**Hand-over note after the customer visit**

The customer makes hygiene equipment and sells it through dealers to clinics, schools and offices. They want a self-driving UV-C disinfection robot. It drives to numbered points on a mapped route, treats each spot with nobody present, and returns to charge. They expect to build about 300 a year. It is a mid-priced product: cost matters, but so do few call-outs.

- **Light:** 180 W of lamp power, shining all round. A surface facing it at 2 m gets at least 250 J/m² of UV-C in 5 minutes.
- **Running time:** 2.5 h on a charge.
- **Size:** at most 600 mm long, 400 mm wide, 1700 mm high and 60 kg. It turns on the spot within a 750 mm circle.
- **Floors:** 1 m/s on the level, 5° ramps, and 8 mm door sills at reduced speed. It must see low obstacles ahead and to both sides, and stand on a 10° slope facing any way.
- **Safety:** lamps go out when a person is about. Emergency stop to ISO 13850, 600 to 1700 mm above the floor. On a stop or loss of power it halts within 0.5 m.
- **Flat battery:** one person wheels it away with no more than 25 N on the level.
- **Rough handling:** 1 m above the floor it takes 150 N from behind and 100 N from the side without damage, and 100 N downward on its top.
- **Dock (exists already):** two spring contacts, one above the other, centred 110 and 132 mm above the floor, 42 V and 5 A, with an infrared beacon. The robot may arrive 30 mm off to either side, and may push with its full rated drive force.
- **Surroundings:** indoors, −15 to 45 °C, wiped with disinfectant every day.
- **Service:** dealers have hand tools only. They must change fuses and battery without removing lamps.

---

## What the brief loads

I budget 55 kg, or 540 N. A 5° ramp asks 540 × sin 5° = 47 N, and rolling drag at 2% adds 11 N. Lamps, drives and electronics average 290 W, so 2.5 h needs 725 Wh. The height limit and the side push pull against each other: the lamps want height, while a narrow base wants every heavy part low.

## Choices that set the layout

| Question | Taken | Weighed | Why it loses |
|---|---|---|---|
| 180 W of lamps | Six 30 W tubes side by side round a column | Two tiers of three | Two 895 mm tubes end to end are 1790 mm, over the height limit before there is a base |
| Drive | Gearless hub motors | In-line gearmotors | Two of about 120 mm would fill the 246 mm between the wheels, and gears drag when it is pushed by hand |
| Floor contact | Sprung drive wheels, four casters | Rigid wheels | With the front casters on an 8 mm sill, the axle rises more than 4 mm and the wheels lose the floor |
| Obstacle scanner | In a front slot | On top | From 1.5 m up, a level scan misses low obstacles |
| Body | Folded, welded steel | Moulded plastic | Large tools for 300 a year, and UV-C attacks most plastics |

The body is 540 × 360 mm, with the battery low at the rear. The slot is 50 mm high. Its back wall is a right-angled wedge pointing at the scanner, which leaves 270° clear. The scan lies about 230 mm above the floor, so a depth camera below the slot, 134 mm up, watches for lower things ahead.

## Getting the light out

Each tube stands near the focus of a mirror trough of 30.4 mm radius, set in a flute of a 196 mm column. I expect three quarters of the light to leave. The tubes give 6 × 11.2 = 67 W of UV-C, so about 50 W gets out. Side-on at 2 m that is 50/(π² × 2²) = 1.3 W/m², or 380 J/m² in 5 minutes.

The tubes stand 1.5 mm proud of the column, where a push on bare glass could shatter one. Two guards of 5 mm stainless wire therefore close round the tower. Their uprights rest on the column's ribs, and a hoop every 80 mm, one of them 1 m above the floor, keeps 3 mm off the tubes. Midway between two ribs, 150 N loads a hoop with about 150 × 105/5 = 3.2 N·m, or 260 MPa; cold-drawn wire yields above 350 MPa. The hoops hide 5/80 = 6% of the light, which leaves about 356 J/m². Four M4 screws hold each guard, and let it off for a tube change.

The column is also the structure. From the 150 N push, its foot sees 150 × 0.513 m = 77 N·m. Six M6 screws on a 91 mm radius share that at about 77,000/(3 × 91) = 280 N for the worst one. A 3 mm steel bridge on four posts takes the tower down to the chassis. Six props under the cap take a hand's weight near its rim.

## Pull, grip and springs

Each motor is rated at 5 N·m on an 85 mm wheel radius, so the pair pulls 2 × 5/0.085 = 118 N against the ramp's 58 N. At 1.2 m/s the wheels turn at 135 rpm.

Two springs press each wheel down with about 80 N, and the wheel's own parts add 40 N. Rated pull then needs a friction of 59/120 = 0.49, which suits rubber on a dry floor. More than half of the weight stays on the casters. Travel is 10 mm each way, on ball bushings and 12 mm posts.

The motor shaft is fixed and hollow, with a 6003 bearing on each side of the stator's seat. If one wheel carried the whole robot and skidded sideways with half that force, the clamped flats would see 540 N × 31 mm + 270 N × 85 mm = 40 N·m. On about 370 mm³ that is 107 MPa, well below C45's yield of at least 300 MPa. The air gap is only 0.5 mm, so spigots centre both motor covers in the rotor ring.

## Stopping, and moving it when dead

A relay at each motor shorts its phases when the stop is pressed or the supply fails. This brakes without power. A rotary switch in the rear wall opens the shorts, so the robot can be wheeled away; it also opens the stop loop.

The stop button sits in the cap's left side, 1460 mm up. Pressing it takes 15 N, while 540 × 120/1460 = 44 N there would tip the robot.

One presence sensor on top and three inside the cap's skirt hold off the lamp relays. The lamps burn only while the robot stands.

## Dock, heat and wiping

Two copper strips, 90 × 14 mm, meet the dock's contacts at 110 and 132 mm. An acetal block insulates them, and a steel brace takes the 118 N push to the chassis.

The base loses 90 W. Two fans on the service panel should move 8.5 l/s, which carries about 10 W/K. The leaving air is then at most 9 K warmer, and I expect about 6 K with the walls' help. Foam round the tower's foot and sealant round the screen keep disinfectant from running in through the deck.

## Materials and processes at 300 a year

| Pieces | Material | Process and what it asks |
|---|---|---|
| Chassis plate, drive tub, bridge | S235, 3 to 4 mm | Laser; tub and bridge folded; straight bends |
| Shells, panel, duct | DC01, 1.2 mm | Laser, fold, weld, powder coat; constant thickness |
| Shelf, battery tray, scanner stand | DC01, 2 mm | Laser and fold |
| Column | 6063-T6 | Extrusion: one section holds flutes and screw ports; about 284 m a year carries a die |
| Reflectors | 1050-H14, 0.5 mm | Laser, roll, anodise |
| Tube guards | 1.4301 wire, 5 mm, cold-drawn | Bend, then resistance-weld in a jig; round hoops, straight uprights |
| Cap | 5052-H32, 1.5 mm | Spun over a mandrel; round form |
| Motor covers | 6061-T6 | Turned; spigot and bearing seat in one chucking |
| Motor shaft, rotor ring | C45, S235 | Turned; shaft seats ground |
| Wheel carriers, yokes | 6061-T6 | Milled; bores in one set-up |
| Tyres | Natural rubber | Moulded onto the ring |
| Contact block, button well, hood | Acetal | Milled or turned |

Bought: stators, magnets, bearings, bushings, casters, tubes, holders, ballasts, battery, scanner, camera, computer, screen, sensors and switches.

## Leads, assembly and service

Motor leads leave through the hollow shafts and hang in a loop for the suspension. Upper lamp leads run inside the column, through bushes that pass their plugs.

The base is built first, then the shelf of electronics, then the tower on its bridge. The deck drops over the tower with the tubes out. Tubes, guards and cap follow, and battery and rear wall go in last.

Fuses are reached through the service panel, behind four screws. For the battery, the panel and rear wall come off from outside, the wall's four screws and two more are undone from under the chassis, and it slides out backward on its tray.

## Check against the brief

The model doesn't yet have the changes named below. They hold up its release.

| Target | Verdict |
|---|---|
| 180 W, all round | Power met: 6 × 30 W; evenness between the tubes is to be tested |
| 250 J/m² at 2 m | To be tested in the dimmest direction; 356 calculated as a mean |
| 2.5 h | Met at room temperature: 3.5 Ah cells give 37 × 28 = 1036 Wh, and 1036 Wh/290 W = 3.6 h when new. That is enough down to 70% capacity, where 2.6 Ah cells, with 770 Wh, would fall short below 94%. −15 °C is to be tested |
| Size | Length and height met, width at its limit, with no room for tolerance, so the casters must move inward: 545 mm long with its contacts, 1536 mm high. The body is 360 mm wide, but casters swung outward reach 2 × (144 + 24 + 32) = 400 mm |
| 60 kg | Not shown: about 55 kg is a budget, and brakes, side cameras and footing come on top. Their mass is to be worked out before ballast fills the rest, up to 60 kg |
| 750 mm turning circle | Met: 661 mm |
| 1 m/s, 5° ramp | Met: 1.2 m/s, 118 N against 58 N, or 63 N with ballast |
| 8 mm sill | Travel of 10 mm suffices; but with ballast the two front casters ask about (589 − 240)/2 × 0.88 = 154 N from a standstill, above the 118 N rated. Larger ones are to be worked out, and their climb is to be tested |
| Low obstacles | Missed in part: the camera looks for them ahead, but to the sides the scan passes over anything lower than about 230 mm. Depth cameras low in both side walls must watch there; their view is to be worked out |
| 10° slope | Met by estimate with power on: it tips at atan(120/352) = 19° sideways, its weakest way, and the drives hold 540 × sin 10° = 94 N, or 589 × sin 10° = 102 N with ballast, of 118 N rated; how long the standing motors bear that heat is to be worked out. Missed without power: it creeps |
| Lamps out for people | To be tested all round |
| Stop height | Met: 1460 mm; ISO 13850 also wants yellow behind the red button, where the cap is white and must change; the rest of it is to be tested |
| Halt in 0.5 m | To be tested on the level, about 0.33 m expected, or 0.36 m with ballast; missed on a ramp, where it creeps on |
| 25 N by hand | To be tested; about 17 N expected, or 18 N with ballast |
| Pushes on tower and top | Missed for a steady push: it tips at 65 N from the side, and at about 105 N from behind unless it rolls first. The foot screws are ample: 280/(π × 6 × 16) = 1 MPa in the column's threads, where 6063-T6 yields at 170 MPa; bridge, cap and guards to be tested |
| Route and return | Not shown: scanner, gyro and beacon receiver are drawn; the software isn't, and is to be tested |
| Dock | Heights met; strips reach 45 mm to each side, for 30 mm; the 5 A at 42 V pass a 7.5 A fuse; the brace is to be tested at 118 N |
| −15 to 45 °C | Charging in the cold met by estimate: lithium cells mustn't be charged below freezing, so the battery's protection board bars the charge below 5 °C and gives the dock's current to a 60 W heating film round the cells. From −15 °C that takes 4.6 kg × 1 kJ/(kg·K) × 20 K/60 W = 26 minutes, and a little more for losses. At 45 °C it isn't shown: common cells mustn't be charged any hotter, so cells rated for more must be found. The rest is to be tested |
| Daily wiping | To be tested: the deck is sealed at tower and screen, but the rear vent is open and needs a drip hood, the acrylic windows can craze under alcohol and need glass, the guards hinder a cloth, and paint and sealant age under UV-C |
| Fuses, battery | Met: four screws and ten, by hex key, with the lamps in place |
| Mid-priced | Not costed; parts, labour and the service lives that decide call-outs are to be worked out |

Weak spots, all open:

- A side push of 540 × 120/1000 = 65 N at 1 m tips the robot, and a fall would break tubes. From behind it takes about 540 × 195/1000 = 105 N. It needs ballast low in the base, up to 60 kg or 589 N, and a footing on the floor at least 1.1 × 100/589 = 0.19 m to each side and 1.1 × 150/589 = 0.28 m ahead of the centre of gravity, the tenth being for its lean on the sprung wheels; how it passes sills within the 400 mm width is to be worked out. Sill climb, both pushes and the halt, also down a 5° ramp, are to be tested at that weight.
- There is no holding brake. Without power it creeps down a 5° ramp, at an estimated 0.1 m/s. Each drive wheel needs a spring-closed brake with a hand release, good for 589 × sin 10° × 0.085/2 = 4.3 N·m; room for it is to be found.
- At full rated pull the front casters may lift briefly until the rear ones have swung round; the driver must limit the pull until then.
- The guards' hoops leave gaps of 75 mm, where anything narrower can still strike a tube. They must stand closer: a 40 mm pitch would leave 380 × (1 − 5/40) = 332 J/m². The light they cost is to be measured.
- A ballast or inverter change means taking off cap, guards, tubes and deck. The customer is to be asked whether dealers can do that.

design.py (build123d, millimetres) builds the pieces and their assembly, and ends with product, the parts list, where each made piece names the folder of its shop programs. Its other words: bodies: what moves as one, the first standing still; joins: how the copies of a body hold; joints: a tree, each at 0 in the pose drawn; stops: copies that meet at the end of a range; rolls: how it runs on the floor; springs: their two ends; cables: drawn only; order: each copy with the way it comes from, and how far; show: about six seconds of the product at work; along: threaded on before the wire is fixed; yearly: how many are made in a year; spec: the ratings, loads, sizes and flows of such a product; drives: what moves each axis; tolerances: datums, sizes and fits that matter, by piece. Part 1 of 3:

FILE: design.py
"""Autonomous UV-C disinfection robot, 180 W: six tubes round a fluted column, on a base with two sprung hub motors and four casters."""

import math
from functools import cache

from build123d import *


# ---- Body. The scanner's slot faces +x.
LENGTH, WIDTH, HEIGHT = 540, 360, 1536
HALF_L, HALF_W = LENGTH / 2, WIDTH / 2
SIDES = (-1, 1)  # right, left
SKIRT_Z, SEAM_Z, DECK_Z = 104, 356, 486
SKIN, BRACKET_T, FRAME_T, PLATE_T = 1.2, 2, 3, 4  # sheet thicknesses
CLEAR = {3: 3.4, 4: 4.5, 6: 6.6}  # clearance holes
PITCH = {3: 0.5, 4: 0.7, 6: 1, 10: 1.5}
CLINCH = {3: (4.2, 6.3, 1.5), 4: (5.4, 7.9, 2), 6: (8.7, 11, 4)}  # self-clinching nuts: hole, body, height
STUD_FOOT, STUD_HOLE, WASHER_D, WASHER_T = (5.5, 0.8), 7.2, 12, 1.6  # M4 weld studs to ISO 13918
FINE = 1.5  # pitch of the large threads
DOWEL_D, DOWEL_L, DOWEL_SEAT, DOWEL_HOLE, DOWEL_SLOT = 5, 8, 4.98, 5.3, 7.3  # a hole and a slot take each pair of dowels

# ---- Lower shell; heights from its lower edge
SHELL_H = SEAM_Z - SKIRT_Z
SLOT_FLOOR, SLOT_ROOF, SLOT_X = 102, 152, 25
WEDGE_X, WEDGE_LAND = 165, 8  # the slot's back is a right-angled wedge, which leaves the scanner 270 degrees
WEDGE_Y = HALF_W - (WEDGE_X - SLOT_X)
NOSE_R, NOSE_X = 17, 252
LIP, HEM, TAB_W, TAB_L, JAMB = 10, 6, 26, 28, 22  # inward flanges
SHELL_SCREW_X, SHELL_SCREW_Y = (-140, 144), 162
WINDOW, WINDOW_V, PANE_LAP, PANE_T = (82, 31), 30, 6, 2
SCANNER_X, SCANNER_HOLE = 208, 60

# ---- Rear wall, as (y, height from the shell's lower edge)
REAR_TAB_U, REAR_SCREW_IN, RAIL_V, RAIL_LIP = 85, 20, (225, 246), 12  # the wall comes off from outside, and the battery slides out
PANEL, PANEL_V, HATCH = (198, 90), 193, (170, 76)
PANEL_SCREWS = [(u, PANEL_V + v) for u in (-92, 92) for v in (-38, 38)]
VENT, VENT_V, VENT_PITCH, VENTS = (22, 2.8), 173, 4, 41
DOCK_WINDOW, DOCK_V = (66, 41), 90
RELEASE_AT, JACK_AT, POWER_AT = (78, 73), (-76, 81), (-116, 81)
BUTTON_D, BUTTON_KEY, JACK_D = 22, (3.2, 13), 8  # 22 mm panel holes and their keyway to IEC 60947-5-1
WELL_D, WELL_BORE, WELL_DEPTH, WELL_FLOOR, WELL_PLAY = 67, 62, 11, 3, 0.3
KNOB_D, KNOB_H, KNOB_GRIP, SPINDLE_D, SPINDLE_FLAT, SPINDLE_H = 56, 14, 0.08, 6, 1.5, 11  # the brake release's knob fills the well, and stays behind the charging contacts
SWITCH_W, SWITCH_L = 30, 38
WELL_BRACKET, WELL_BRACKET_FOOT = (74, 36), 12
TONGUE = (122, 42)
CONTACT, CONTACT_T, CONTACT_V, CONTACT_SCREW_U = (90, 14), 6, (6, 28), 30
CONTACT_POCKET = (CONTACT[0] + 0.4, CONTACT[1] + 0.4, 3.2)
BLOCK, BLOCK_T, BLOCK_V, FEED_D, FEED_HOLE = (102, 90), 10, 9, 7, 7.2
BOSS, BOSS_H, BOSS_V = (96, 42), 2.2, sum(CONTACT_V) / 2
BLOCK_SCREWS, BLOCK_STUDS = ([(u, v) for u in (-15, 15)] for v in (-25, 46))
BRACE, BRACE_FOOT, BRACE_SCREW = (46, 55), 28, (12, 15)
LUG_T = 0.8

# ---- Upper shell
SEAM_GAP, BEVEL, BEVEL_R = 1, 20, 2.5
UPPER_Z = SEAM_Z + SEAM_GAP
UPPER_H = DECK_Z - UPPER_Z
DECK_SCREW_X, DECK_SCREW_IN = (-196, -16, 145), 9
NOTCH = (16, 8)
SCREEN, SCREEN_X = (103, 188), 170  # 7 inch panel behind a cover glass
SCREEN_H, SCREEN_HOLES, CRADLE_W = 22, (50, 140), 70
SCREEN_GAP, DECK_SEAL_W, DECK_SEAL_T = 1, 6, 5.5  # sealed against disinfectant at the screen and round the tower

# ---- Tower
TOWER_X, LAMPS, LAMP_R = -25, 6, 90
TUBE_D, TUBE_L, PIN_PITCH, PIN_D, PIN_L = 19, 894.6, 12.7, 2.4, 7.1  # 30 W quartz tube with G13 caps, IEC 60061
HOLDER_D, HOLDER_H, HOLDER_SCREW, HOLDER_BOSS, HOLDER_EYE = 23, 25, 7, 7, (4, 10)
COLUMN_R, FLUTE_R, FLUTE_AT = 98, 31, 106  # each tube stands at its mirror's focus, half a radius from the centre: three quarters of its light leave the flute
HOLDER_GAP = 896  # the longest tube keeps 1.4 of end play
COLUMN_L = 2 * HOLDER_H + HOLDER_GAP
COLUMN_WALL, FLUTE_MOUTH, PORT_R, PORT_DEPTH = 2.2, 53, 91, 22
REFLECTOR_R, REFLECTOR_T, REFLECTOR_ARC = FLUTE_R - 0.1, 0.5, 124
LAMP_PLATE_R, LAMP_PLATE_T, LEAD_R, LEAD_HOLE = 102, 6, 46, 16  # the leads pass the bushes with their plugs on
FOOT_Z = DECK_Z + 1  # the lower lamp plate's rim stands proud of the deck
TOP_Z = FOOT_Z + COLUMN_L + LAMP_PLATE_T
SPACER_R, PROP_R, SPACER_L = 22, 80, 50  # three spacers hold the cap, six more bear a hand on its rim
CAP_D, CAP_H, CAP_R, CAP_T = 242, 102, 30, 1.5
CAP_Z = TOP_Z + SPACER_L + CAP_T
HOOD_D, HOOD_H = 64, HEIGHT - CAP_Z
HOOD_THREAD, HOOD_THREAD_L, HOOD_ROOF, PUCK_H, PUCK_SINK = 58, 15, 3, 12, 5
STEM_D, STEM_L, STEM_SOCKET = 10, 10, 8  # the detector's stem ends in a keyed M8 socket
CAP_FLOOR_R, CAP_FLOOR_LAP, CAP_FLOOR_LUG, CAP_FLOOR_SCREW = CAP_D / 2 - CAP_T - 1.5, 3, 12, (88, 21)  # shuts the lamp leads in; its screws by radius and angle
NEAR, NEAR_R, NEAR_TILT, NEAR_SCREW = (13, 32, TOP_Z + CAP_H - CAP_Z), 110, 10, 11  # three detectors inside the cap's skirt watch the floor that it hides from the top one
STOP_BOSS_D, STOP_BOSS_T, STOP_SEAT, STOP_ANGLE = 34, 6, CAP_D / 2 - 1, 100  # the stop button stands in the cap's left side, 1460 above the floor
CAGE_Z, CAGE_WIRE, CAGE_L, CAGE_PITCH, CAGE_HOOPS, CAGE_ARC = 920, 5, 810, 80, 11, 173  # two wire guards round the tubes; one hoop stands 1000 above the floor
CAGE_R = COLUMN_R + 1.5 * CAGE_WIRE - 0.5  # the hoops sink 0.5 into the uprights at the welds
CAGE_LUG, CAGE_LUG_Z = (14, 2, 12), (368, -352)  # at uneven heights, so that the second guard, turned end for end, has its lugs beside the first one's

# ---- Running gear
AXLE_X, WHEEL_Y, WHEEL_D, WHEEL_W, RIM_D = 7, 147, 170, 48, 130
AXLE_Z = WHEEL_D / 2  # drawn standing on a floor; unloaded, the wheels hang 10 below the casters
TUB_L, TUB_W, TUB_Z, TUB_FLANGE = 188, 354, 37, 30
CASTER_X, CASTER_Y, CASTER_D, CASTER_W, TRAIL = 200, 144, 64, 26, 24
FORK_D, FORK_W, FORK_TOP = 66, 38, 92
CASTER_PLATE, CASTER_HOLES = (92, 60, 3), (73, 44.5)  # the standard 3-5/8 x 2-3/8 inch top plate

# ---- Hub motor; z runs outward from the wheel's middle
RING_W, RING_BORE, COVER_SCREWS, COVER_SCREW_R = 34, 112, 6, 60.5
COVER_D, COVER_T, SPIGOT_D, SPIGOT_H, COVER_THREAD = 129.6, 4, RING_BORE - 0.04, 2, 8
MAGNET_BORE, STATOR_D, STACK, SLOTS = 106, 105, 22, 27
BEARING_D, BEARING_OD, BEARING_W, BEARING_LIP = 17, 35, 10, 29  # 6003-2RS; the press fit takes 0.01 of its C3 play
INNER_BEARING_Z, OUTER_BEARING_Z, WAVE_H = -26, 4, 1
SHAFT_END, CLAMP_Z, COLLAR_Z, SHOULDER_Z, SHAFT_TIP = -63, -31, -6, OUTER_BEARING_Z - WAVE_H, OUTER_BEARING_Z + BEARING_W
STUB_D, COLLAR_D, STATOR_BORE, SHAFT_BORE, FLATS, SEAT_FLAT = 16.9, 22, 20, 9, 14, 9
SEAT_D = STATOR_BORE + 0.04  # the stator's press fit
# The outer rings turn under the load, so both are pressed in, with retaining compound for when the covers are warm; the inner rings stand still, and slide on.
COVER_SEAT_D, JOURNAL_D = BEARING_OD - 0.025, BEARING_D - 0.01
CLIP_GROOVE, CLIP_T, CLIP_D = (16.2, 1.1), 1, 21  # DIN 471
LEAD_SLOT, LEAD_SLOT_Z, LEAD_Z = (8, 6), -11, -10.2
PHASE_LEAD, SENSE_LEAD, HALL_LEAD = (4, (0, -2)), (3, (-2.2, 1.4)), (2.5, (0.8, -1.5))  # diameter, and place in the shaft's bore
SENSE_D, SENSE_H, SENSE_Z, ENCODER_PILOT = 6, 3, SHAFT_TIP + 3.5, 2

# ---- Suspension
TRAVEL, GUIDE_X, GUIDE_D, GUIDE_FLOAT = 10, 45, 12, 0.2  # the posts float in their sockets, and are screwed tight with the carrier on them
BUSH_D, BUSH_L, BUSH_LIP = 21, 57, 14  # linear ball bushing LM12LUU
BUSH_SEAT_D = BUSH_D + 0.03  # room for retaining compound
CARRIER, CARRIER_DROP = (124, CLAMP_Z - SHAFT_END, 60), 20  # it reaches so far below the axle
CARRIER_Y, CARRIER_TOP = WHEEL_Y + (CLAMP_Z + SHAFT_END) / 2, CARRIER[2] - CARRIER_DROP
CARRIER_R, GUIDE_THREAD = 6, 19
CLAMP_L, CLAMP_W, CLAMP_T, CLAMP_SCREW_X, CLAMP_THREAD = 48, 30, 10, 16.5, 17
YOKE_H, YOKE_SOCKET, BUFFER_D, BUFFER_T = 12, 4, 26, 3
SPRING_D, SPRING_WIRE, SPRING_COILS, SPRING_FITTED, SPRING_FREE = 24, 2, 10, 54, 80
SLEEVE_D, SLEEVE_FLANGE = 17, 3
YOKE_Z = TUB_Z + FRAME_T
SPRING_Z = AXLE_Z + CARRIER_TOP + BUFFER_T
TOP_YOKE_Z = SPRING_Z + SPRING_FITTED + SLEEVE_FLANGE + YOKE_H
GUIDE_Z = YOKE_Z + YOKE_H - YOKE_SOCKET
GUIDE_L = TOP_YOKE_Z - YOKE_H + YOKE_SOCKET - GUIDE_Z
GUIDES = [(AXLE_X + x, s * CARRIER_Y) for s in SIDES for x in (-GUIDE_X, GUIDE_X)]

# ---- Frame
CHASSIS, CHASSIS_Z = (517, 352), SKIRT_Z - PLATE_T
TUB_SCREWS = [(x, y) for x in (-110, 110) for y in (-150, -50, 50, 150)]
TUB_DOWELS = [(TUB_SCREWS[-1][0], s * 100) for s in SIDES]
CASTERS = [(x, s * CASTER_Y) for x in (CASTER_X, -CASTER_X) for s in SIDES]
POSTS, POST_AF, POST_THREAD = [(x, s * y) for x, y in ((88, 62), (-129, 135)) for s in SIDES], 19, 16
SHELF_Z, SHELF_REAR, SHELF_FRONT, SHELF_W, SHELF_RIM = 264, -243, 246, 324, 15
SHELF_BAY_X, SHELF_BAY_Y = -226, (-91, 68)  # room for the fans
EARTH_TAB_X, EARTH_TAB_Y, EARTH_TAB, EARTH_TAB_V = SHELF_BAY_X - 2 * BRACKET_T, -76, (22, 32), 22  # the deck is earthed here, through the hatch
SHELF_TOP = SHELF_Z + BRACKET_T
GROMMETS, GROMMET_HOLE, GROMMET_BORE = ((-55, 0), (60, 0)), 50, 44
BRIDGE_Z, BRIDGE_REAR, BRIDGE_FRONT, BRIDGE_WING = FOOT_Z - LAMP_PLATE_T - FRAME_T, -210, 159, 20
BRIDGE_STUDS = [(x, -92) for x in (60, -80, -110)]
JAMB_STUD = (12 - HALF_W, 205)
BATTERY, BATTERY_X, STRAP_W, STRAP_FOOT, STRAP_SCREW_Y = (96, 180, 136), -162, 30, 115, 106
PAD_T, STRAP_PAD, STRAP_PAD_T, STRAP_GAP = 3, (STRAP_W, 45), 6, 4  # the strap squeezes its pads by a third: 135 N
BATTERY_Z = SKIRT_Z + BRACKET_T + PAD_T
STRAP_Z = BATTERY_Z + BATTERY[2] + STRAP_GAP + BRACKET_T
STAND_H, STAND_L, STAND_W, STAND_FOOT, STAND_SCREWS = 60, 66, 96, 18, (44, 118)
STAND_DOWELS = [(0, s * STAND_SCREWS[1] / 2) for s in SIDES]
SCANNER_HOLES, CAMERA, CAMERA_HOLES = (44, 44), (78, 25, 22), 45
USB_PLUG, CAMERA_NOTCH = (12.4, 6.5, 20), 20  # a USB-C plug's overmould; the apron's notch is open to its edge, and passes any USB plug

# ---- Cooling
# Two fans draw 8.5 l/s in through the vent's 24 cm2 and blow it up toward the ballasts; it leaves by the wheel openings. The 90 W lost in the base warm it by 6 K.
FAN, FAN_T, FAN_HOLES, FAN_MOUTH, FAN_U, GUARD_T, GRILLE_SLOT = 60, 15, 50, 55, 31, 1, 7.5
DUCT, DUCT_V, DUCT_DEPTH, DUCT_TILT = (167.4, 70), 190, 17, 15  # the face that carries the fans: its size, the height and depth of its middle, and its lean

# ---- Electrics: case (length, width, height), place (x, y, turn) and sockets
FOOT, FOOT_T, PLUG = 10, 2, (12, 10, 8)
DRIVER = dict(case=(130, 96, 31), at=(AXLE_X, 0, 0), sockets={"power": (-50, -12), "serial": (-50, 14), "right": (0, -28), "left": (0, 28), "right encoder": (22, -28), "left encoder": (22, 28)})
BRAKE_RELAY = dict(case=(38, 36, 42), at=[(-84, s * 86, s * 90) for s in SIDES], sockets={"motor": (-10, -9), "driver": (-10, 9), "coil": (10, -9), "release": (10, 9)})
INVERTER = dict(case=(150, 88, 55), at=(-15, -112, 0), sockets={"in": (-60, 20), "out 1": (35, -22), "out 2": (55, 22), "out 3": (35, 22), "earth": (55, -22)})
CONVERTER = dict(case=(74, 74, 32), at=(-15, 112, 0), sockets={"in": (-24, -22), "computer": (24, 0), "fans": (-24, 0)})
COMPUTER = dict(case=(130, 110, 45), at=(185, 0, 90), sockets={"power": (50, 42), "serial": (32, 42), "scanner": (8, 42), "camera": (-10, 42), "screen": (-40, 42), "router": (-50, 0), "speaker": (50, 0), "microphone": (0, -20)})
ROUTER = dict(case=(90, 60, 25), at=(180, -120, 0), sockets={"lan": (5, 15), "aerial": (-30, 15)})
SPEAKER = dict(case=(70, 50, 30), at=(180, 120, 0), sockets={"in": (-26, -16)})
BALLAST = dict(case=(180, 36, 30), at=[(-15, -135, 0), (-15, 135, 180), (-182, 0, -90)], sockets={"in": (78, 0), "low 1": (45, 0), "high 1": (25, 0), "high 2": (-45, 0), "low 2": (-65, 0)})
MICROPHONE, RECEIVER, RECEIVER_V, AERIAL, AERIAL_V = (24, 14, 6), (56, 28, 12), DOCK_V - 5, (50, 9, 2), DOCK_V + 15
BOARD_T, BOARD_CORNER, STANDOFF_H, BOARD_EDGE = 1.6, 3, 10, 5
BOARD_Z = SHELF_Z + STANDOFF_H
# The power board turns its row of fuses to the hatch.
POWER_BOARD = dict(size=(118, 132), at=(-165, 5, 180),
                   sockets={"battery": (31, -28), "button": (6, 57), "converter": (-23, 57), "driver": (-37, 26), "inverter": (-37, -17), "dock": (-37, -33), "charger": (-37, -59), "link": (-53, 0)})
CONTROL_BOARD = dict(size=(100, 80), at=(-192, 117, 0),
                     sockets={"computer": (8, 33), "driver": (-10, 33), "detector": (-28, 33), "near": (-43, 20), "link": (-18, -33), "stop": (5, -33), "dock": (22, -33), "release": (-43, -20), "brake": (-43, -8)})

ON_BASE = (Align.CENTER, Align.CENTER, Align.MIN)
UNDER = (Align.CENTER, Align.CENTER, Align.MAX)
FLIP = Rot(0, 180, 0)


# ======== Helpers

def grid(pitch, x=0, y=0):
    """The four corners of a hole pattern."""
    return [(x + i * pitch[0] / 2, y + j * pitch[1] / 2) for i in SIDES for j in SIDES]


def ring_of(radius, count, start=0):
    """Places round the z axis, each turned outward."""
    return [Rot(0, 0, start + k * 360 / count) * Pos(radius, 0) for k in range(count)]


def folded(corners, t, r=None):
    """The section of a folded sheet: one face runs through the corners, and the metal lies to its left."""
    r, face = r or t, [Vector(*c) for c in corners]
    ways = [(b - a).normalized() for a, b in zip(face, face[1:])]
    lefts = [Vector(-w.Y, w.X) for w in ways]
    back = [p + (m + n) * (t / (1 + m.dot(n))) for p, m, n in zip(face, [lefts[0], *lefts], [*lefts, lefts[-1]])]
    outside = [u.cross(v).Z > 0 for u, v in zip(ways, ways[1:])]
    with BuildSketch() as section:
        with BuildLine():
            FilletPolyline(*face, radius=[r + t if o else r for o in outside])
            FilletPolyline(*back, radius=[r if o else r + t for o in outside])
            Line(face[0], back[0])
            Line(face[-1], back[-1])
        make_face()
    return section.sketch


def both_sides(half):
    """A half outline and its mirror image across the first axis."""
    return [*half, *[(u, -v) for u, v in reversed(half)]]


def hat(width, height, foot):
    """The corners of a top-hat section that stands on its crown, feet up."""
    return [(width / 2 + foot, height), (width / 2, height), (width / 2, 0), (-width / 2, 0), (-width / 2, height), (-width / 2 - foot, height)][::-1]


def half_section(*corners):
    """The half section of a round piece, from (diameter, z)."""
    with BuildSketch(Plane.XZ) as section:
        Polygon(*[(d / 2, z) for d, z in corners], align=None)
    return section.sketch


def tapped(d, depth):
    """A blind tapped hole that runs down from z = 0, drilled three pitches deeper than its thread."""
    core, floor = d - PITCH[d], -depth - 3 * PITCH[d]
    with BuildPart() as hole:
        revolve(half_section((0, 0), (d, 0), (d, -depth), (core, -depth), (core, floor), (0, floor - 0.18 * core)), Axis.Z)
    return hole.part


def corner_cutter(half):
    """Mitres a top flange of the lower shell and relieves its bend, at the corner (half, 0); the wall lies along x, its flange toward +y."""
    relief = 2 * SKIN + 0.2
    with BuildPart() as cutter:
        with BuildSketch(Plane.XY.offset(SHELL_H - relief)):
            Polygon((half - relief, -1), (half + 1, -1), (half + 1, LIP + 1), (half - LIP - 1.2, LIP + 1), (half - relief, relief - 0.2), align=None)
        extrude(amount=relief + 1)
    return cutter.part


def slot_deck(front_x, corner=0):
    """The outline of the slot's floor and roof: they run on behind the wedge."""
    land = WEDGE_LAND * math.sqrt(2)
    with BuildSketch() as outline:
        Polygon(*both_sides([(front_x, HALF_W), (SLOT_X, HALF_W), (SLOT_X, HALF_W - land), (WEDGE_X - WEDGE_LAND, WEDGE_Y + WEDGE_LAND - land)]), align=None)
        if corner:
            fillet(outline.vertices().group_by(Axis.X)[-1], corner)
    return outline.sketch


def dowel_holes(places):
    """A hole for the first dowel of a pair, and a slot toward it for the second."""
    with BuildSketch() as holes:
        with Locations(places[0]):
            Circle(DOWEL_HOLE / 2)
        with Locations(places[1]):
            SlotOverall(DOWEL_SLOT, DOWEL_HOLE, rotation=90)
    return holes.sketch


def unit_holes(unit):
    """The fixing holes in a bought unit's feet."""
    length, width, _ = unit["case"]
    return grid((length + FOOT, width - 16)) if width > 60 else [(s * (length + FOOT) / 2, 0) for s in SIDES]


def board_holes(board):
    return grid([side - 2 * BOARD_EDGE for side in board["size"]])


def unit_place(at, z):
    return Location((at[0], at[1], z), (0, 0, at[2]))


def spread(place, points):
    return [place * Pos(*p) for p in points]


# ======== Chassis

@cache
def make_chassis_plate():
    with BuildPart() as plate:
        with BuildSketch():
            RectangleRounded(*CHASSIS, 10)
            for s in SIDES:
                # wheel guard, wheel, carrier, motor leads
                for length, inner in ((TUB_L + 6, TUB_W / 2 - 9), (WHEEL_D + 6, WHEEL_Y - WHEEL_W / 2 - 4), (CARRIER[0] + 8, CARRIER_Y - CARRIER[1] / 2 - 4), (50, 56)):
                    with Locations((AXLE_X, s * (inner + 70))):
                        RectangleRounded(length, 140, 4, mode=Mode.SUBTRACT)
            with Locations((SCANNER_X + 20, 0)):  # the scanner goes in from below
                RectangleRounded(140, STAND_W + 6, 4, mode=Mode.SUBTRACT)
        extrude(amount=PLATE_T)
        with Locations(*POSTS):
            Hole(CLEAR[6] / 2)
        with Locations(*SHELL_SCREWS, *BRACE_SCREWS):
            Hole(CLEAR[4] / 2 + 0.5)
        with Locations(*STRAP_SCREWS):
            Hole(CLEAR[6] / 2 + 0.4)
        with Locations(*CHASSIS_NUTS):
            Hole(CLINCH[6][0] / 2)
        with Locations(*DRIVER_SCREWS, *grid(STAND_SCREWS, SCANNER_X)):
            Hole(4 / 2)
        with Locations(*DOWELS):
            Hole(DOWEL_SEAT / 2)
    return plate.part


@cache
def make_drive_tub():
    """A top hat across the middle of the chassis; the wheels reach down through its floor."""
    with BuildPart() as tub:
        extrude(Plane.XZ * folded(hat(TUB_L, CHASSIS_Z - TUB_Z - FRAME_T, TUB_FLANGE), FRAME_T), TUB_W / 2 - FRAME_T, both=True)
        with BuildSketch():
            with Locations(*[(0, s * (WHEEL_Y + 10)) for s in SIDES]):
                RectangleRounded(WHEEL_D - 10, WHEEL_W + 28, 4)
        extrude(amount=FRAME_T, mode=Mode.SUBTRACT)
        with Locations(*[(x - AXLE_X, y) for x, y in GUIDES]):
            Hole(CLEAR[6] / 2)
        with Locations(*TUB_SCREWS):
            Hole(CLEAR[6] / 2 + 0.4)
        extrude(dowel_holes(TUB_DOWELS), CHASSIS_Z - TUB_Z, mode=Mode.SUBTRACT)
    return tub.part


@cache
def make_wheel_guard():
    with BuildPart() as guard:
        with BuildSketch() as outline:
            Rectangle(TUB_L, SKIRT_Z - 1 - TUB_Z, align=(Align.CENTER, Align.MIN))
            fillet(outline.vertices(), FRAME_T)
        extrude(amount=FRAME_T)
    return guard.part


def hex_post(length):
    with BuildPart() as post:
        with BuildSketch():
            RegularPolygon(POST_AF / 2, 6, major_radius=False)
        extrude(amount=length)
        with Locations(Pos(0, 0, length), FLIP):
            add(tapped(6, POST_THREAD), mode=Mode.SUBTRACT)
    return post.part


@cache
def make_lower_post():
    return hex_post(SHELF_Z - SKIRT_Z)


@cache
def make_upper_post():
    return hex_post(BRIDGE_Z - SHELF_TOP)


@cache
def make_shelf():
    """Carries the electrics; the tab in the bay at its rear takes an earth stud."""
    t, (right, left) = BRACKET_T, SHELF_BAY_Y
    with BuildPart() as shelf:
        extrude(Plane.YZ.offset(SHELF_REAR) * folded([(-SHELF_W / 2, SHELF_RIM), (-SHELF_W / 2, 0), (SHELF_W / 2, 0), (SHELF_W / 2, SHELF_RIM)], t), SHELF_FRONT - SHELF_REAR, dir=(1, 0, 0))
        with BuildSketch(), Locations((SHELF_REAR, (right + left) / 2)):
            RectangleRounded(2 * (SHELF_BAY_X - SHELF_REAR), left - right, t)
        extrude(amount=t, mode=Mode.SUBTRACT)
        extrude(Plane.XZ.offset(-EARTH_TAB_Y) * folded([(EARTH_TAB_X, EARTH_TAB[1]), (EARTH_TAB_X, 0), (SHELF_BAY_X + t, 0)], t), EARTH_TAB[0] / 2, both=True)
        with Locations(*GROMMETS):
            Hole(GROMMET_HOLE / 2)
        with Locations(*POSTS):
            Hole(CLEAR[6] / 2)
        with Locations(*UNIT_SCREWS):
            Hole(CLINCH[4][0] / 2)
        with Locations(*BOARD_SCREWS):
            Hole(CLINCH[3][0] / 2)
    return shelf.part


def bevel_face(x, side, depth=0):
    """The place of a deck screw, at a depth under the bevel, with z pointing out of it."""
    return Location((x, side * (HALF_W - DECK_SCREW_IN), DECK_Z - BEVEL + DECK_SCREW_IN), (-45 * side, 0, 0)) * Pos(0, 0, -depth)


def ballast_place(k):
    return unit_place(BALLAST["at"][k], BRIDGE_Z) * Rot(180, 0, 0)


@cache
def make_tower_bridge():
    """Carries the tower on the posts; its wings lie under the deck's bevels."""
    knee = HALF_W - BEVEL - SKIN * math.sqrt(2) + DECK_Z - BRIDGE_Z - FRAME_T
    drop = BRIDGE_WING / math.sqrt(2)
    with BuildPart() as bridge:
        section = folded([(knee + drop, FRAME_T - drop), (knee, FRAME_T), (-knee, FRAME_T), (-knee - drop, FRAME_T - drop)], FRAME_T)
        extrude(Plane.YZ.offset(BRIDGE_REAR) * section, BRIDGE_FRONT - BRIDGE_REAR, dir=(1, 0, 0))
        with BuildSketch():
            with Locations((SCREEN_X, 0)):
                RectangleRounded(SCREEN[0] + 24, SCREEN[1] + 20, 8)
            with Locations((TOWER_X, 0)):
                Circle(LEAD_R + LEAD_HOLE)
                with Locations(*ring_of(LAMP_R, LAMPS)):
                    SlotOverall(2 * HOLDER_SCREW + 10, 10, rotation=90)
                with Locations(*ring_of(PORT_R, LAMPS, 30)):
                    Circle(CLEAR[6] / 2)
            with Locations(*POSTS):
                Circle(CLEAR[6] / 2)
        extrude(amount=FRAME_T, mode=Mode.SUBTRACT)
        with Locations(*[p for at in BALLAST["at"] for p in spread(unit_place(at, 0), unit_holes(BALLAST))]):
            Hole(CLINCH[4][0] / 2)
        with Locations(*[Pos(0, 0, -BRIDGE_Z) * bevel_face(x, s) for x in DECK_SCREW_X for s in SIDES]):
            Hole(CLINCH[6][0] / 2, 2 * FRAME_T)
    return bridge.part


@cache
def make_battery_tray():
    half = BATTERY[0] / 2 + 2 * BRACKET_T
    with BuildPart() as tray:
        extrude(Plane.XZ * folded([(-half, 30), (-half, 0), (half, 0), (half, 30)], BRACKET_T), STRAP_FOOT, both=True)
        with Locations(*[(0, s * STRAP_SCREW_Y) for s in SIDES]):
            Hole(CLEAR[6] / 2 + 0.4)
    return tray.part


@cache
def make_battery_strap():
    """Drawn feet up; it presses the battery down through a foam pad near each leg, drawn by two screws from under the chassis."""
    width, height = BATTERY[1] + 4 * BRACKET_T, PAD_T + BATTERY[2] + STRAP_GAP
    with BuildPart() as strap:
        extrude(Plane.YZ * folded(hat(width, height, STRAP_FOOT - width / 2), BRACKET_T), STRAP_W / 2, both=True)
        with Locations(*[(0, s * STRAP_SCREW_Y) for s in SIDES]):
            Hole(CLINCH[6][0] / 2)
    return strap.part


@cache
def make_battery_pad():
    with BuildPart() as pad:
        with BuildSketch():
            RectangleRounded(BATTERY[0] - 6, BATTERY[1] - 6, 5)
        extrude(amount=PAD_T)
    return pad.part


@cache
def make_strap_pad():
    """Drawn at its free thickness, so it reaches as far into the strap as into the battery."""
    with BuildPart() as pad:
        with BuildSketch():
            RectangleRounded(*STRAP_PAD, 3)
        extrude(amount=STRAP_PAD_T)
    return pad.part


@cache
def make_scanner_stand():
    """Drawn feet up: the scanner sits on z = 0, the camera on the apron in front. Its feet lie under the chassis."""
    t, apron = BRACKET_T, STAND_L / 2 + 2 * BRACKET_T
    with BuildPart() as stand:
        extrude(Plane.YZ * folded(hat(STAND_W, STAND_H + PLATE_T, STAND_FOOT), t), STAND_L / 2, both=True)
        extrude(Plane.XZ * folded([(STAND_L / 2 - t, 0), (apron, 0), (apron, STAND_H - WINDOW_V + 12)], t), CAMERA_HOLES / 2 + 10, both=True)
        with Locations(*grid(SCANNER_HOLES)):
            Hole(CLEAR[3] / 2)
        with Locations(*grid(STAND_SCREWS)):
            Hole(CLEAR[4] / 2 + 0.5)
        extrude(dowel_holes(STAND_DOWELS), STAND_H + PLATE_T + t, mode=Mode.SUBTRACT)
        with BuildSketch(Plane.YZ.offset(apron)), Locations((0, STAND_H - WINDOW_V + 8)):
            RectangleRounded(CAMERA_NOTCH, 32, 3)
        extrude(amount=-t, mode=Mode.SUBTRACT)
        with Locations(Plane.YZ.offset(apron) * Pos(0, STAND_H - WINDOW_V)):
            with Locations(*[(s * CAMERA_HOLES / 2, 0) for s in SIDES]):
                Hole(CLEAR[3] / 2, 2 * t)
    return stand.part


# ======== Shells

@cache
def make_right_wall():
    """y = 0 is its outer face; the rear wall lies against the jamb at its rear."""
    tab_y = HALF_W - SHELL_SCREW_Y
    with BuildPart() as wall:
        extrude(Plane.YZ * folded([(LIP, SHELL_H), (0, SHELL_H), (0, 0), (TAB_L, 0)], SKIN), HALF_L - SKIN, both=True)
        with BuildSketch(Plane.XZ):
            Polygon((SLOT_X, SLOT_FLOOR - SKIN), (NOSE_X, SLOT_FLOOR - SKIN), (NOSE_X, -1), (HALF_L, -1), (HALF_L, SLOT_ROOF + 3 * SKIN),
                    (HALF_L - 2 * SKIN, SLOT_ROOF + SKIN), (SLOT_X, SLOT_ROOF + SKIN), align=None)
        extrude(amount=TAB_L, both=True, mode=Mode.SUBTRACT)
        with BuildSketch():
            with Locations((0, HEM)):
                Rectangle(LENGTH, TAB_L, align=(Align.CENTER, Align.MIN))
                with Locations(*[(x, 0) for x in SHELL_SCREW_X]):
                    Rectangle(TAB_W, TAB_L, align=(Align.CENTER, Align.MIN), mode=Mode.SUBTRACT)
            with Locations(*[(x, tab_y) for x in SHELL_SCREW_X]):
                Circle(CLINCH[4][0] / 2)
        extrude(amount=SKIN, mode=Mode.SUBTRACT)
        cutter = corner_cutter(HALF_L)
        add([cutter, cutter.mirror(Plane.YZ)], mode=Mode.SUBTRACT)
        with Locations((-HALF_L, 0)):
            Box(6 * SKIN, 2 * TAB_L, SHELL_H, align=ON_BASE, mode=Mode.SUBTRACT)
        extrude(Plane.XY.offset(3 * SKIN) * folded([(SKIN - HALF_L, JAMB), (SKIN - HALF_L, 0), (4 * SKIN - HALF_L, 0)], SKIN), SHELL_H - 6 * SKIN, dir=(0, 0, 1))
    return wall.part


@cache
def make_left_wall():
    with BuildPart() as wall:
        add(make_right_wall())
        mirror(about=Plane.XZ, mode=Mode.REPLACE)
    return wall.part


@cache
def make_rear_wall():
    """y = 0 is its outer face, x runs across the robot; the tongue below carries the charging contacts."""
    with BuildPart() as wall:
        extrude(Plane.YZ * folded([(LIP, SHELL_H), (0, SHELL_H), (0, 0)], SKIN), HALF_W, both=True)
        with BuildSketch(Plane.XZ):
            RectangleRounded(TONGUE[0], 2 * TONGUE[1], 4)
        extrude(amount=-SKIN)
        for u in (-REAR_TAB_U, REAR_TAB_U):
            with Locations((u, 0)):
                Box(TAB_W + 2 * SKIN, 4 * SKIN, 3 * SKIN, align=ON_BASE, mode=Mode.SUBTRACT)
            extrude(Plane.YZ.offset(u) * folded([(0, 4 * SKIN), (0, 0), (TAB_L, 0)], SKIN), TAB_W / 2, both=True)
            with Locations((u, REAR_SCREW_IN)):
                Hole(CLINCH[4][0] / 2, 2 * SKIN)
        with BuildSketch(Plane.XZ):
            for size, v in ((HATCH, PANEL_V), (DOCK_WINDOW, DOCK_V), ((BOSS[0] + 0.6, BOSS[1] + 0.6), BOSS_V)):
                with Locations((0, v)):
                    RectangleRounded(*size, 2)
            for d, spots in ((WELL_BORE, [RELEASE_AT]), (BUTTON_D + 0.3, [POWER_AT]), (JACK_D + 0.3, [JACK_AT]), (CLINCH[3][0], PANEL_SCREWS), (CLEAR[4], BLOCK_SCREWS)):
                with Locations(*[(-u, v) for u, v in spots]):
                    Circle(d / 2)
        extrude(amount=-SKIN, mode=Mode.SUBTRACT)
        cutter = corner_cutter(HALF_W)
        add([cutter, cutter.mirror(Plane.YZ)], mode=Mode.SUBTRACT)
    return wall.part


@cache
def make_rear_rail():
    """Ties the two jambs together; the service panel's upper screws pass through the rear wall into it. x = 0 bears on that wall."""
    low, high = RAIL_V
    with BuildPart() as rail:
        extrude(Plane.XZ * folded([(RAIL_LIP, high), (0, high), (0, low)], SKIN), HALF_W - JAMB, both=True)
        with Locations(Plane.YZ), Locations(*[(u, v) for u, v in PANEL_SCREWS if v > PANEL_V]):
            Hole(CLINCH[3][0] / 2, 2 * SKIN)
    return rail.part


@cache
def make_brow():
    """The front wall above the slot, folded under to form the slot's roof; y = 0 is its outer face."""
    with BuildPart() as brow:
        extrude(Plane.YZ * folded([(LIP, SHELL_H), (0, SHELL_H), (0, SLOT_ROOF), (LIP, SLOT_ROOF)], SKIN), HALF_W, both=True)
        extrude(Location((0, HALF_L, SLOT_ROOF), (0, 0, -90)) * slot_deck(HALF_L - LIP), SKIN, dir=(0, 0, 1))
        cutter = corner_cutter(HALF_W)
        add([cutter, cutter.mirror(Plane.YZ)], mode=Mode.SUBTRACT)
    return brow.part


@cache
def make_nose():
    """The front wall below the slot; x = 0 is its outer face."""
    back = NOSE_X - HALF_L
    with BuildPart() as nose:
        extrude(folded([(back, -HALF_W), (0, -HALF_W), (0, HALF_W), (back, HALF_W)], SKIN, NOSE_R - SKIN), SLOT_FLOOR - SKIN, dir=(0, 0, 1))
        with BuildSketch(Plane.YZ):
            with Locations((0, WINDOW_V)):
                RectangleRounded(*WINDOW, 1)
        extrude(amount=-SKIN, mode=Mode.SUBTRACT)
    return nose.part


@cache
def make_slot_floor():
    with BuildPart() as floor:
        extrude(slot_deck(HALF_L, NOSE_R), SKIN, dir=(0, 0, 1))
        with Locations((SCANNER_X, 0)):
            Hole(SCANNER_HOLE / 2)
    return floor.part


@cache
def make_slot_wedge():
    with BuildPart() as wedge:
        extrude(folded(both_sides([(SLOT_X + 0.9, 0.9 - HALF_W), (WEDGE_X, -WEDGE_Y)]), SKIN), SLOT_ROOF - SLOT_FLOOR, dir=(0, 0, 1))
    return wedge.part


def deck_wing(across, along, wall_along):
    """Half of the deck with one bevel and the wall under it, toward +y: the wall stands at y = across, and the corners at x = along."""
    setback = (BEVEL_R + SKIN) * math.tan(math.radians(22.5))
    top, slope = along - BEVEL - setback, BEVEL * math.sqrt(2) - setback
    head, foot = (along - BEVEL + (down - SKIN) / math.sqrt(2) - 0.15 for down in (setback, slope))  # welds fill the gaps at the corners, and aren't drawn
    bevel = Plane((0, across - BEVEL, UPPER_H), (1, 0, 0), (0, 1, 1))
    with BuildPart() as wing:
        extrude(Plane.YZ * folded([(across, 0), (across, UPPER_H - BEVEL), (across - BEVEL, UPPER_H), (0, UPPER_H)], SKIN, BEVEL_R), wall_along, both=True)
        with BuildSketch(bevel):
            Polygon((top, -across), (along, -across), (along, slope), (foot, slope), (head, setback), (top, setback), align=None)
            mirror(about=Plane.YZ)
        extrude(amount=across, both=True, mode=Mode.SUBTRACT)
        with Locations(*[(s * (foot + 5), across, UPPER_H - BEVEL - setback) for s in SIDES]):
            Box(10, 20, BEVEL, align=ON_BASE, mode=Mode.SUBTRACT)
    return wing.part


@cache
def make_upper_shell():
    """One blank: the deck, four bevels and four walls; its corners are welded and ground."""
    with BuildPart() as shell:
        with Locations(Rot(0, 0, 0), Rot(0, 0, 180)):
            add(deck_wing(HALF_W, HALF_L, HALF_L - SKIN - 0.2))
        with Locations(Rot(0, 0, 90), Rot(0, 0, -90)):
            add(deck_wing(HALF_L, HALF_W, HALF_W))
        with BuildSketch(Plane.XY.offset(UPPER_H)):
            with Locations((TOWER_X, 0)):
                Circle(LAMP_PLATE_R + 1)
            with Locations((SCREEN_X, 0)):
                RectangleRounded(SCREEN[0] + 2 * SCREEN_GAP, SCREEN[1] + 2 * SCREEN_GAP, 2 + SCREEN_GAP)
        extrude(amount=-SKIN, mode=Mode.SUBTRACT)
        with Locations(*[Pos(0, 0, -UPPER_Z) * bevel_face(x, s) for x in DECK_SCREW_X for s in SIDES]):
            Hole(CLEAR[6] / 2 + 0.4, 2 * SKIN)
        with Locations((HALF_L, 0, 0)):
            Box(4 * SKIN, NOTCH[0], 2 * NOTCH[1], mode=Mode.SUBTRACT)
    return shell.part


@cache
def make_deck_seal():
    """A ring of closed-cell foam under the deck, which squeezes it onto the bridge by a third; it hugs the lower lamp plate. Drawn at its free thickness."""
    return tube(2 * (LAMP_PLATE_R + DECK_SEAL_W), 2 * LAMP_PLATE_R, DECK_SEAL_T)


@cache
def make_screen_cradle():
    with BuildPart() as cradle:
        extrude(Plane.YZ * folded(hat(SCREEN[1] + 10, SCREEN_H - SKIN, 16), SKIN), CRADLE_W / 2, both=True)
        with Locations(*grid(SCREEN_HOLES)):
            Hole(CLEAR[3] / 2 + 0.3)
        with BuildSketch():
            RectangleRounded(30, 100, 8)
        extrude(amount=SKIN, mode=Mode.SUBTRACT)
    return cradle.part


@cache
def make_service_panel():
    with BuildPart() as panel:
        with BuildSketch():
            RectangleRounded(*PANEL, 3)
            with Locations((0, VENT_V - PANEL_V)), GridLocations(VENT_PITCH, 0, VENTS, 1):
                SlotOverall(*VENT, rotation=90, mode=Mode.SUBTRACT)
            with Locations(*[(u, v - PANEL_V) for u, v in PANEL_SCREWS]):
                Circle(CLEAR[3] / 2 + 0.2, mode=Mode.SUBTRACT)
        extrude(amount=SKIN)
    return panel.part


@cache
def make_fan_duct():
    """A wedge-shaped pan behind the service panel's vent; the fans stand on z = 0, and come out of the hatch with the panel."""
    (a, b), tilt, bend = (side / 2 for side in DUCT), math.radians(DUCT_TILT), 2 * SKIN
    shallow, deep = (DUCT_DEPTH + s * b * math.sin(tilt) for s in SIDES)
    top, bottom = ((y + depth * math.sin(tilt), -depth * math.cos(tilt)) for y, depth in ((b, shallow), (-b, deep)))
    upper, lower = (s * (b - 0.2 - bend * math.tan(math.pi / 4 - s * tilt / 2)) for s in (1, -1))
    with BuildPart() as duct:
        extrude(Plane.XZ * folded([(a, -deep), (a, 0), (-a, 0), (-a, -deep)], SKIN), DUCT[1], both=True)
        with BuildSketch(Plane.YZ):
            Polygon((upper, 0), (lower, 0), (lower, -bend), bottom, top, (upper, -bend), align=None)
        extrude(amount=DUCT[0], both=True, mode=Mode.INTERSECT)
        extrude(Plane.YZ * folded([top, (b, 0), (-b, 0), bottom], SKIN), a - bend - 0.2, both=True)
        with Locations(*FANS):
            Hole(FAN_MOUTH / 2, SKIN + 0.5)
        with Locations(*FAN_NUTS):
            Hole(CLINCH[4][0] / 2, SKIN + 0.5)
    return duct.part


def pane(opening):
    with BuildPart() as glass:
        with BuildSketch():
            RectangleRounded(opening[0] + 2 * PANE_LAP, opening[1] + 2 * PANE_LAP, 3)
        extrude(amount=PANE_T)
    return glass.part


@cache
def make_front_window():
    return pane(WINDOW)


@cache
def make_dock_window():
    return pane(DOCK_WINDOW)


@cache
def make_contact_block():
    """Insulates the charging contacts; its boss stands in the rear wall, and brass bushes carry the current and the screws' load through it."""
    with BuildPart() as block:
        with BuildSketch():
            with Locations((0, BLOCK_V)):
                RectangleRounded(*BLOCK, 5)
        extrude(amount=-BLOCK_T)
        with BuildSketch():
            with Locations((0, BOSS_V)):
                RectangleRounded(*BOSS, 3)
            with Locations(*[(0, v) for v in CONTACT_V]):
                RectangleRounded(*CONTACT_POCKET, mode=Mode.SUBTRACT)
        extrude(amount=BOSS_H)
        with Locations(*[(s * CONTACT_SCREW_U, v) for v in CONTACT_V for s in SIDES]):
            Hole(FEED_HOLE / 2)
        with Locations(*BLOCK_STUDS):
            Hole(STUD_HOLE / 2)
        with Locations(*BLOCK_SCREWS):
            Hole(4 / 2)
    return block.part


@cache
def make_contact_brace():
    """Passes the dock's push from the block's back, at x = 0, to the chassis."""
    with BuildPart() as brace:
        extrude(Plane.XZ * folded([(0, BRACE[1]), (0, 0), (BRACE_FOOT, 0)], FRAME_T), BRACE[0] / 2, both=True)
        with Locations(Plane.YZ), Locations(*BLOCK_STUDS):
            Hole(CLEAR[4] / 2 + 0.5, 2 * FRAME_T)
        with Locations(*[(BRACE_SCREW[1], s * BRACE_SCREW[0]) for s in SIDES]):
            Hole(CLINCH[4][0] / 2, 2 * FRAME_T)
    return brace.part


@cache
def make_charging_contact():
    with BuildPart() as contact:
        with BuildSketch():
            RectangleRounded(*CONTACT, 3)
        extrude(amount=CONTACT_T)
        with Locations(*[(s * CONTACT_SCREW_U, 0) for s in SIDES]):
            Hole(4 / 2)
    return contact.part


@cache
def make_button_well():
    """Lines the brake release's recess, behind the rear wall; the switch's nut sits on z = 0."""
    rim = WELL_DEPTH - SKIN - WELL_PLAY
    with BuildPart() as well:
        revolve(half_section((WELL_BORE, rim), (WELL_D, rim), (WELL_D, 1 - WELL_FLOOR), (WELL_D - 2, -WELL_FLOOR), (BUTTON_D + 0.5, -WELL_FLOOR), (BUTTON_D + 0.5, 0), (WELL_BORE, 0)), Axis.Z)
    return well.part


@cache
def make_well_bracket():
    """Drawn feet up. It is spot welded inside the rear wall, and the brake release's nut clamps the well to it; a keyway stops the switch turning."""
    with BuildPart() as bracket:
        extrude(Plane.YZ * folded(hat(WELL_BRACKET[0], WELL_DEPTH + WELL_FLOOR - SKIN, WELL_BRACKET_FOOT), SKIN), WELL_BRACKET[1] / 2, both=True)
        Hole((BUTTON_D + 0.3) / 2)
        Box(BUTTON_KEY[0], BUTTON_KEY[1], SKIN, align=(Align.CENTER, Align.MIN, Align.MIN), mode=Mode.SUBTRACT)
    return bracket.part


# ======== Tower

@cache
def column_section():
    """Six ribs with a screw port each; the lips of the flutes between them hold the reflectors."""
    core = 6 - PITCH[6]
    with BuildSketch() as room:
        Circle(COLUMN_R - COLUMN_WALL)
        with Locations(*ring_of(FLUTE_AT, LAMPS)):
            Circle(FLUTE_R + COLUMN_WALL, mode=Mode.SUBTRACT)
        with Locations(*ring_of(PORT_R, LAMPS, 30)):
            Circle(core / 2 + 3, mode=Mode.SUBTRACT)
        fillet(room.vertices(), 1.5)
        with Locations(*ring_of(PORT_R, LAMPS, 30)):
            Circle(core / 2)
            Rectangle(8, 2.4, align=(Align.MAX, Align.CENTER))
    with BuildSketch() as flutes:
        with Locations(*ring_of(FLUTE_AT, LAMPS)):
            Circle(FLUTE_R)
        Circle(COLUMN_R - COLUMN_WALL, mode=Mode.INTERSECT)
        with Locations(*ring_of(COLUMN_R, LAMPS)):
            Rectangle(14, FLUTE_MOUTH)
    with BuildSketch() as section:
        Circle(COLUMN_R)
        add(flutes.sketch, mode=Mode.SUBTRACT)
        fillet([v for v in section.vertices() if Vector(v).length > COLUMN_R - 0.01], 0.5)
        add(room.sketch, mode=Mode.SUBTRACT)
    return section.sketch


@cache
def make_column():
    with BuildPart() as column:
        extrude(column_section(), COLUMN_L, dir=(0, 0, 1))
        with Locations((0, 0, 0), (0, 0, COLUMN_L)), Locations(*ring_of(PORT_R, LAMPS, 30)):
            Cylinder(6 / 2, 2 * PORT_DEPTH, mode=Mode.SUBTRACT)
        with Locations(*[Pos(0, 0, CAGE_Z - FOOT_Z) * turn * p for turn in CAGE_TURNS for p in CAGE_SCREWS]):  # through the rib into its port
            Cylinder(4 / 2, 2 * (COLUMN_R - PORT_R), mode=Mode.SUBTRACT)
    return column.part


@cache
def make_reflector():
    """A trough of mirror sheet, open toward +x."""
    with BuildPart() as reflector:
        with BuildSketch(Plane.XZ.rotated((0, 0, 180 - REFLECTOR_ARC / 2))):
            with Locations((REFLECTOR_R, 0)):
                Rectangle(REFLECTOR_T, COLUMN_L - 1, align=(Align.MAX, Align.MIN))
        revolve(axis=Axis.Z, revolution_arc=REFLECTOR_ARC)
    return reflector.part


@cache
def make_tube_guard():
    """Half of the wire cage round the tubes, toward +x; z = 0 is its middle. Its uprights stand on the column's ribs, and its lugs are screwed to the ribs at both sides."""
    length, t, height = CAGE_LUG
    with BuildPart() as guard:
        with Locations(*[Rot(0, 0, a) * Pos(COLUMN_R + CAGE_WIRE / 2, 0) * Rot(0, 0, 180) for a in (-85, -30, 30, 85)]):
            Cylinder(CAGE_WIRE / 2, CAGE_L)
        with BuildSketch(Plane.XZ.rotated((0, 0, -CAGE_ARC / 2))):
            with Locations(*[(CAGE_R, CAGE_PITCH * (k - (CAGE_HOOPS - 1) / 2)) for k in range(CAGE_HOOPS)]):
                Circle(CAGE_WIRE / 2)
        revolve(axis=Axis.Z, revolution_arc=CAGE_ARC)
        with Locations(*[(length / 2 - 5, s * (COLUMN_R + t / 2), z) for s in SIDES for z in CAGE_LUG_Z]):
            Box(length, t, height)
        with Locations(*CAGE_SCREWS):
            Cylinder(CLEAR[4] / 2 + 0.5, 3 * t, mode=Mode.SUBTRACT)
    return guard.part


@cache
def make_lamp_plate():
    """Closes each end of the column and carries six lamp holders."""
    with BuildPart() as plate:
        Cylinder(LAMP_PLATE_R, LAMP_PLATE_T, align=ON_BASE)
        with Locations((0, 0), *ring_of(LEAD_R, LAMPS)):
            Hole(LEAD_HOLE / 2)
        with Locations(*ring_of(PORT_R, LAMPS, 30)):
            Hole(CLEAR[6] / 2 + 0.4)
        with Locations(*ring_of(LAMP_R, LAMPS)):
            Hole(HOLDER_BOSS / 2)
            with Locations(*[(0, s * HOLDER_SCREW) for s in SIDES]):
                Hole(CLEAR[3] / 2)
        with Locations(*SPACERS, PLATE_EARTH, *CAP_FLOOR_SCREWS):
            Hole(4 / 2)
    return plate.part


@cache
def make_cap():
    """z = 0 is its top."""
    with BuildPart() as cap:
        revolve(Plane.XZ * folded([(CAP_D / 2, -CAP_H), (CAP_D / 2, 0), (LEAD_HOLE / 2, 0)], CAP_T, CAP_R - CAP_T), Axis.Z)
        with Locations(*ring_of(SPACER_R, 3)):
            Hole(CLEAR[4] / 2)
        with Locations(STOP):
            Cylinder(STOP_BOSS_D / 2 + 0.1, 4 * STOP_BOSS_T, mode=Mode.SUBTRACT)
    return cap.part


@cache
def make_stop_boss():
    """Welded into the cap's round wall, it gives the stop button and its nut a flat seat each."""
    return tube(STOP_BOSS_D, BUTTON_D + 0.3, STOP_BOSS_T)


@cache
def make_cap_floor():
    """Lies on the upper lamp plate's rim and shuts the gap to the cap against fingers; the near detectors hang under it."""
    bore, reach = LAMP_PLATE_R - CAP_FLOOR_LAP, LAMP_PLATE_R - CAP_FLOOR_SCREW[0]
    with BuildPart() as floor:
        with BuildSketch():
            Circle(CAP_FLOOR_R)
            Circle(bore, mode=Mode.SUBTRACT)
            with Locations(*CAP_FLOOR_SCREWS):
                Circle(CAP_FLOOR_LUG / 2)
                Rectangle(reach, CAP_FLOOR_LUG, align=(Align.MIN, Align.CENTER))
        extrude(amount=BRACKET_T)
        with Locations(*CAP_FLOOR_SCREWS):
            Hole(CLEAR[4] / 2 + 0.2)
        with Locations(*NEARS):
            Hole(9 / 2)
            with Locations(*[(0, s * NEAR_SCREW) for s in SIDES]):
                Hole(CLEAR[3] / 2 + 0.1)
    return floor.part


@cache
def make_detector_base():
    """Clamps the cap on its spacers; the detector screws into it and the hood onto it."""
    with BuildPart() as base:
        revolve(half_section((STEM_D, 0), (HOOD_THREAD, 0), (HOOD_THREAD, PUCK_H - 1), (HOOD_THREAD - 2, PUCK_H), (STEM_D, PUCK_H)), Axis.Z)
        with Locations((0, 0, PUCK_H)), Locations(*ring_of(SPACER_R, 3)):
            CounterBoreHole(CLEAR[4] / 2, 8 / 2, PUCK_SINK)
    return base.part


@cache
def make_detector_hood():
    bore, roof, thread = HOOD_THREAD - FINE, HOOD_H - HOOD_ROOF, HOOD_THREAD_L
    with BuildPart() as hood:
        revolve(half_section((HOOD_THREAD, 0), (HOOD_D, 0), (HOOD_D, HOOD_H - 1), (HOOD_D - 2, HOOD_H), (0, HOOD_H), (0, roof), (bore, roof), (bore, thread), (HOOD_THREAD, thread)), Axis.Z)
    return hood.part

# ======== Hub motor

@cache
def make_motor_shaft():
    """Fixed and hollow: the leads come in at the clamped end; the phases leave by the collar's upper slot, and the Hall sensors' lead by its lower one."""
    groove, collar = INNER_BEARING_Z - CLIP_GROOVE[1], INNER_BEARING_Z + BEARING_W
    with BuildPart() as shaft:
        revolve(half_section((SHAFT_BORE, SHAFT_END), (STUB_D - 1, SHAFT_END), (STUB_D, SHAFT_END + 0.5), (STUB_D, groove), (CLIP_GROOVE[0], groove), (CLIP_GROOVE[0], INNER_BEARING_Z),
                             (JOURNAL_D, INNER_BEARING_Z), (JOURNAL_D, collar), (COLLAR_D, collar), (COLLAR_D, COLLAR_Z), (SEAT_D, COLLAR_Z), (SEAT_D, SHOULDER_Z - 0.3), (SEAT_D - 0.6, SHOULDER_Z),
                             (JOURNAL_D, SHOULDER_Z), (JOURNAL_D, SHAFT_TIP - 0.5), (JOURNAL_D - 1, SHAFT_TIP), (SHAFT_BORE, SHAFT_TIP)), Axis.Z)
        with Locations(*[(0, s * (FLATS / 2 + 2), SHAFT_END) for s in SIDES]):
            Box(COLLAR_D, 4, CLAMP_Z - SHAFT_END, align=ON_BASE, mode=Mode.SUBTRACT)
        with Locations((0, SEAT_FLAT + 2, COLLAR_Z)):
            Box(COLLAR_D, 4, SHOULDER_Z - COLLAR_Z, align=ON_BASE, mode=Mode.SUBTRACT)
        with BuildSketch(Plane.XZ):
            with Locations((0, LEAD_SLOT_Z)):
                SlotOverall(*LEAD_SLOT, rotation=90)
        extrude(amount=COLLAR_D, both=True, mode=Mode.SUBTRACT)
    return shaft.part


@cache
def make_rotor_ring():
    """The magnets' back iron and the wheel's rim."""
    half = RING_W / 2
    with BuildPart() as ring:
        revolve(half_section((RING_BORE, half), (RIM_D, half), (RIM_D, -half), (RING_BORE + 1, -half), (RING_BORE, 0.5 - half)), Axis.Z)
        with Locations(Pos(0, 0, half), Pos(0, 0, -half) * FLIP), Locations(*ring_of(COVER_SCREW_R, COVER_SCREWS)):
            add(tapped(4, COVER_THREAD), mode=Mode.SUBTRACT)
    return ring.part


def cover_rim():
    """The spigot and flange that both motor covers share; z = 0 bears on the ring."""
    return [(SPIGOT_D - 0.6, -SPIGOT_H), (SPIGOT_D, 0.3 - SPIGOT_H), (SPIGOT_D, 0), (COVER_D, 0), (COVER_D, COVER_T - 0.5), (COVER_D - 1, COVER_T)]


@cache
def make_inner_cover():
    seat = -INNER_BEARING_Z - RING_W / 2
    with BuildPart() as cover:
        revolve(half_section((BEARING_OD + 1, -SPIGOT_H), *cover_rim(), (54, COVER_T), (46, seat + 2), (BEARING_LIP, seat + 2), (BEARING_LIP, seat),
                             (COVER_SEAT_D, seat), (COVER_SEAT_D, 0.5 - SPIGOT_H)), Axis.Z)
        with Locations(*ring_of(COVER_SCREW_R, COVER_SCREWS)):
            Hole(CLEAR[4] / 2)
    return cover.part


@cache
def make_outer_cover():
    """Closed; the encoder's magnet sits in its middle."""
    mouth, seat, pocket = (z - RING_W / 2 for z in (OUTER_BEARING_Z, SHAFT_TIP, SENSE_Z + SENSE_H))
    with BuildPart() as cover:
        revolve(half_section((BEARING_OD + 1, mouth), (44, mouth), (48, -SPIGOT_H), *cover_rim(), (64, COVER_T), (60, COVER_T + 2), (0, COVER_T + 2), (0, pocket), (SENSE_D + 0.1, pocket),
                             (SENSE_D + 0.1, pocket - 2), (BEARING_LIP, pocket - 2), (BEARING_LIP, seat), (COVER_SEAT_D, seat), (COVER_SEAT_D, mouth + 0.5)), Axis.Z)
        with Locations(*ring_of(COVER_SCREW_R, COVER_SCREWS)):
            Hole(CLEAR[4] / 2)
    return cover.part


@cache
def make_tyre():
    """Solid rubber, vulcanised onto the rotor ring; its sides stand proud of the covers' flanges."""
    with BuildPart() as tyre:
        with BuildSketch(Plane.XZ) as section:
            Polygon(*both_sides([(RIM_D / 2, RING_W / 2), (RIM_D / 2 + 1, WHEEL_W / 2), (WHEEL_D / 2, WHEEL_W / 2)]), align=None)
            fillet(section.vertices().group_by(Axis.X)[-1], 4)
        revolve(axis=Axis.Z)
    return tyre.part


# ======== Suspension

@cache
def make_wheel_carrier():
    """The motor shaft lies along y through the origin, in a slot that opens downward. The ball bushings go in from above, down to a lip."""
    length, width, height = CARRIER
    recess = 0.5 - FLATS / 2
    with BuildPart() as carrier:
        with BuildSketch(Plane.XY.offset(-CARRIER_DROP)):
            RectangleRounded(length, width, CARRIER_R)
        extrude(amount=height)
        with Locations((0, 0, recess)):
            Box(CLAMP_L + 2, width, height, align=UNDER, mode=Mode.SUBTRACT)
        Box(BEARING_D, width, FLATS, mode=Mode.SUBTRACT)
        with Locations(*[(s * GUIDE_X, 0, CARRIER_TOP) for s in SIDES]):
            Hole(BUSH_LIP / 2)
            CounterSinkHole(BUSH_SEAT_D / 2, BUSH_D / 2 + 0.5, BUSH_L, counter_sink_angle=90)
        with Locations(*[Pos(s * CLAMP_SCREW_X, 0, recess) * FLIP for s in SIDES]):
            add(tapped(6, CLAMP_THREAD), mode=Mode.SUBTRACT)
    return carrier.part


@cache
def make_shaft_clamp():
    with BuildPart() as clamp:
        Box(CLAMP_L, CLAMP_W, CLAMP_T, align=UNDER)
        with Locations(*[(s * CLAMP_SCREW_X, 0) for s in SIDES]):
            Hole(CLEAR[6] / 2)
    return clamp.part


@cache
def make_guide_yoke():
    """Holds the two guide posts parallel, below and above."""
    with BuildPart() as yoke:
        with BuildSketch():
            RectangleRounded(*CARRIER[:2], CARRIER_R)
        extrude(amount=YOKE_H)
        with Locations(*[(s * GUIDE_X, 0, YOKE_H) for s in SIDES]):
            CounterBoreHole(CLEAR[6] / 2, (GUIDE_D + GUIDE_FLOAT) / 2, YOKE_SOCKET)
    return yoke.part
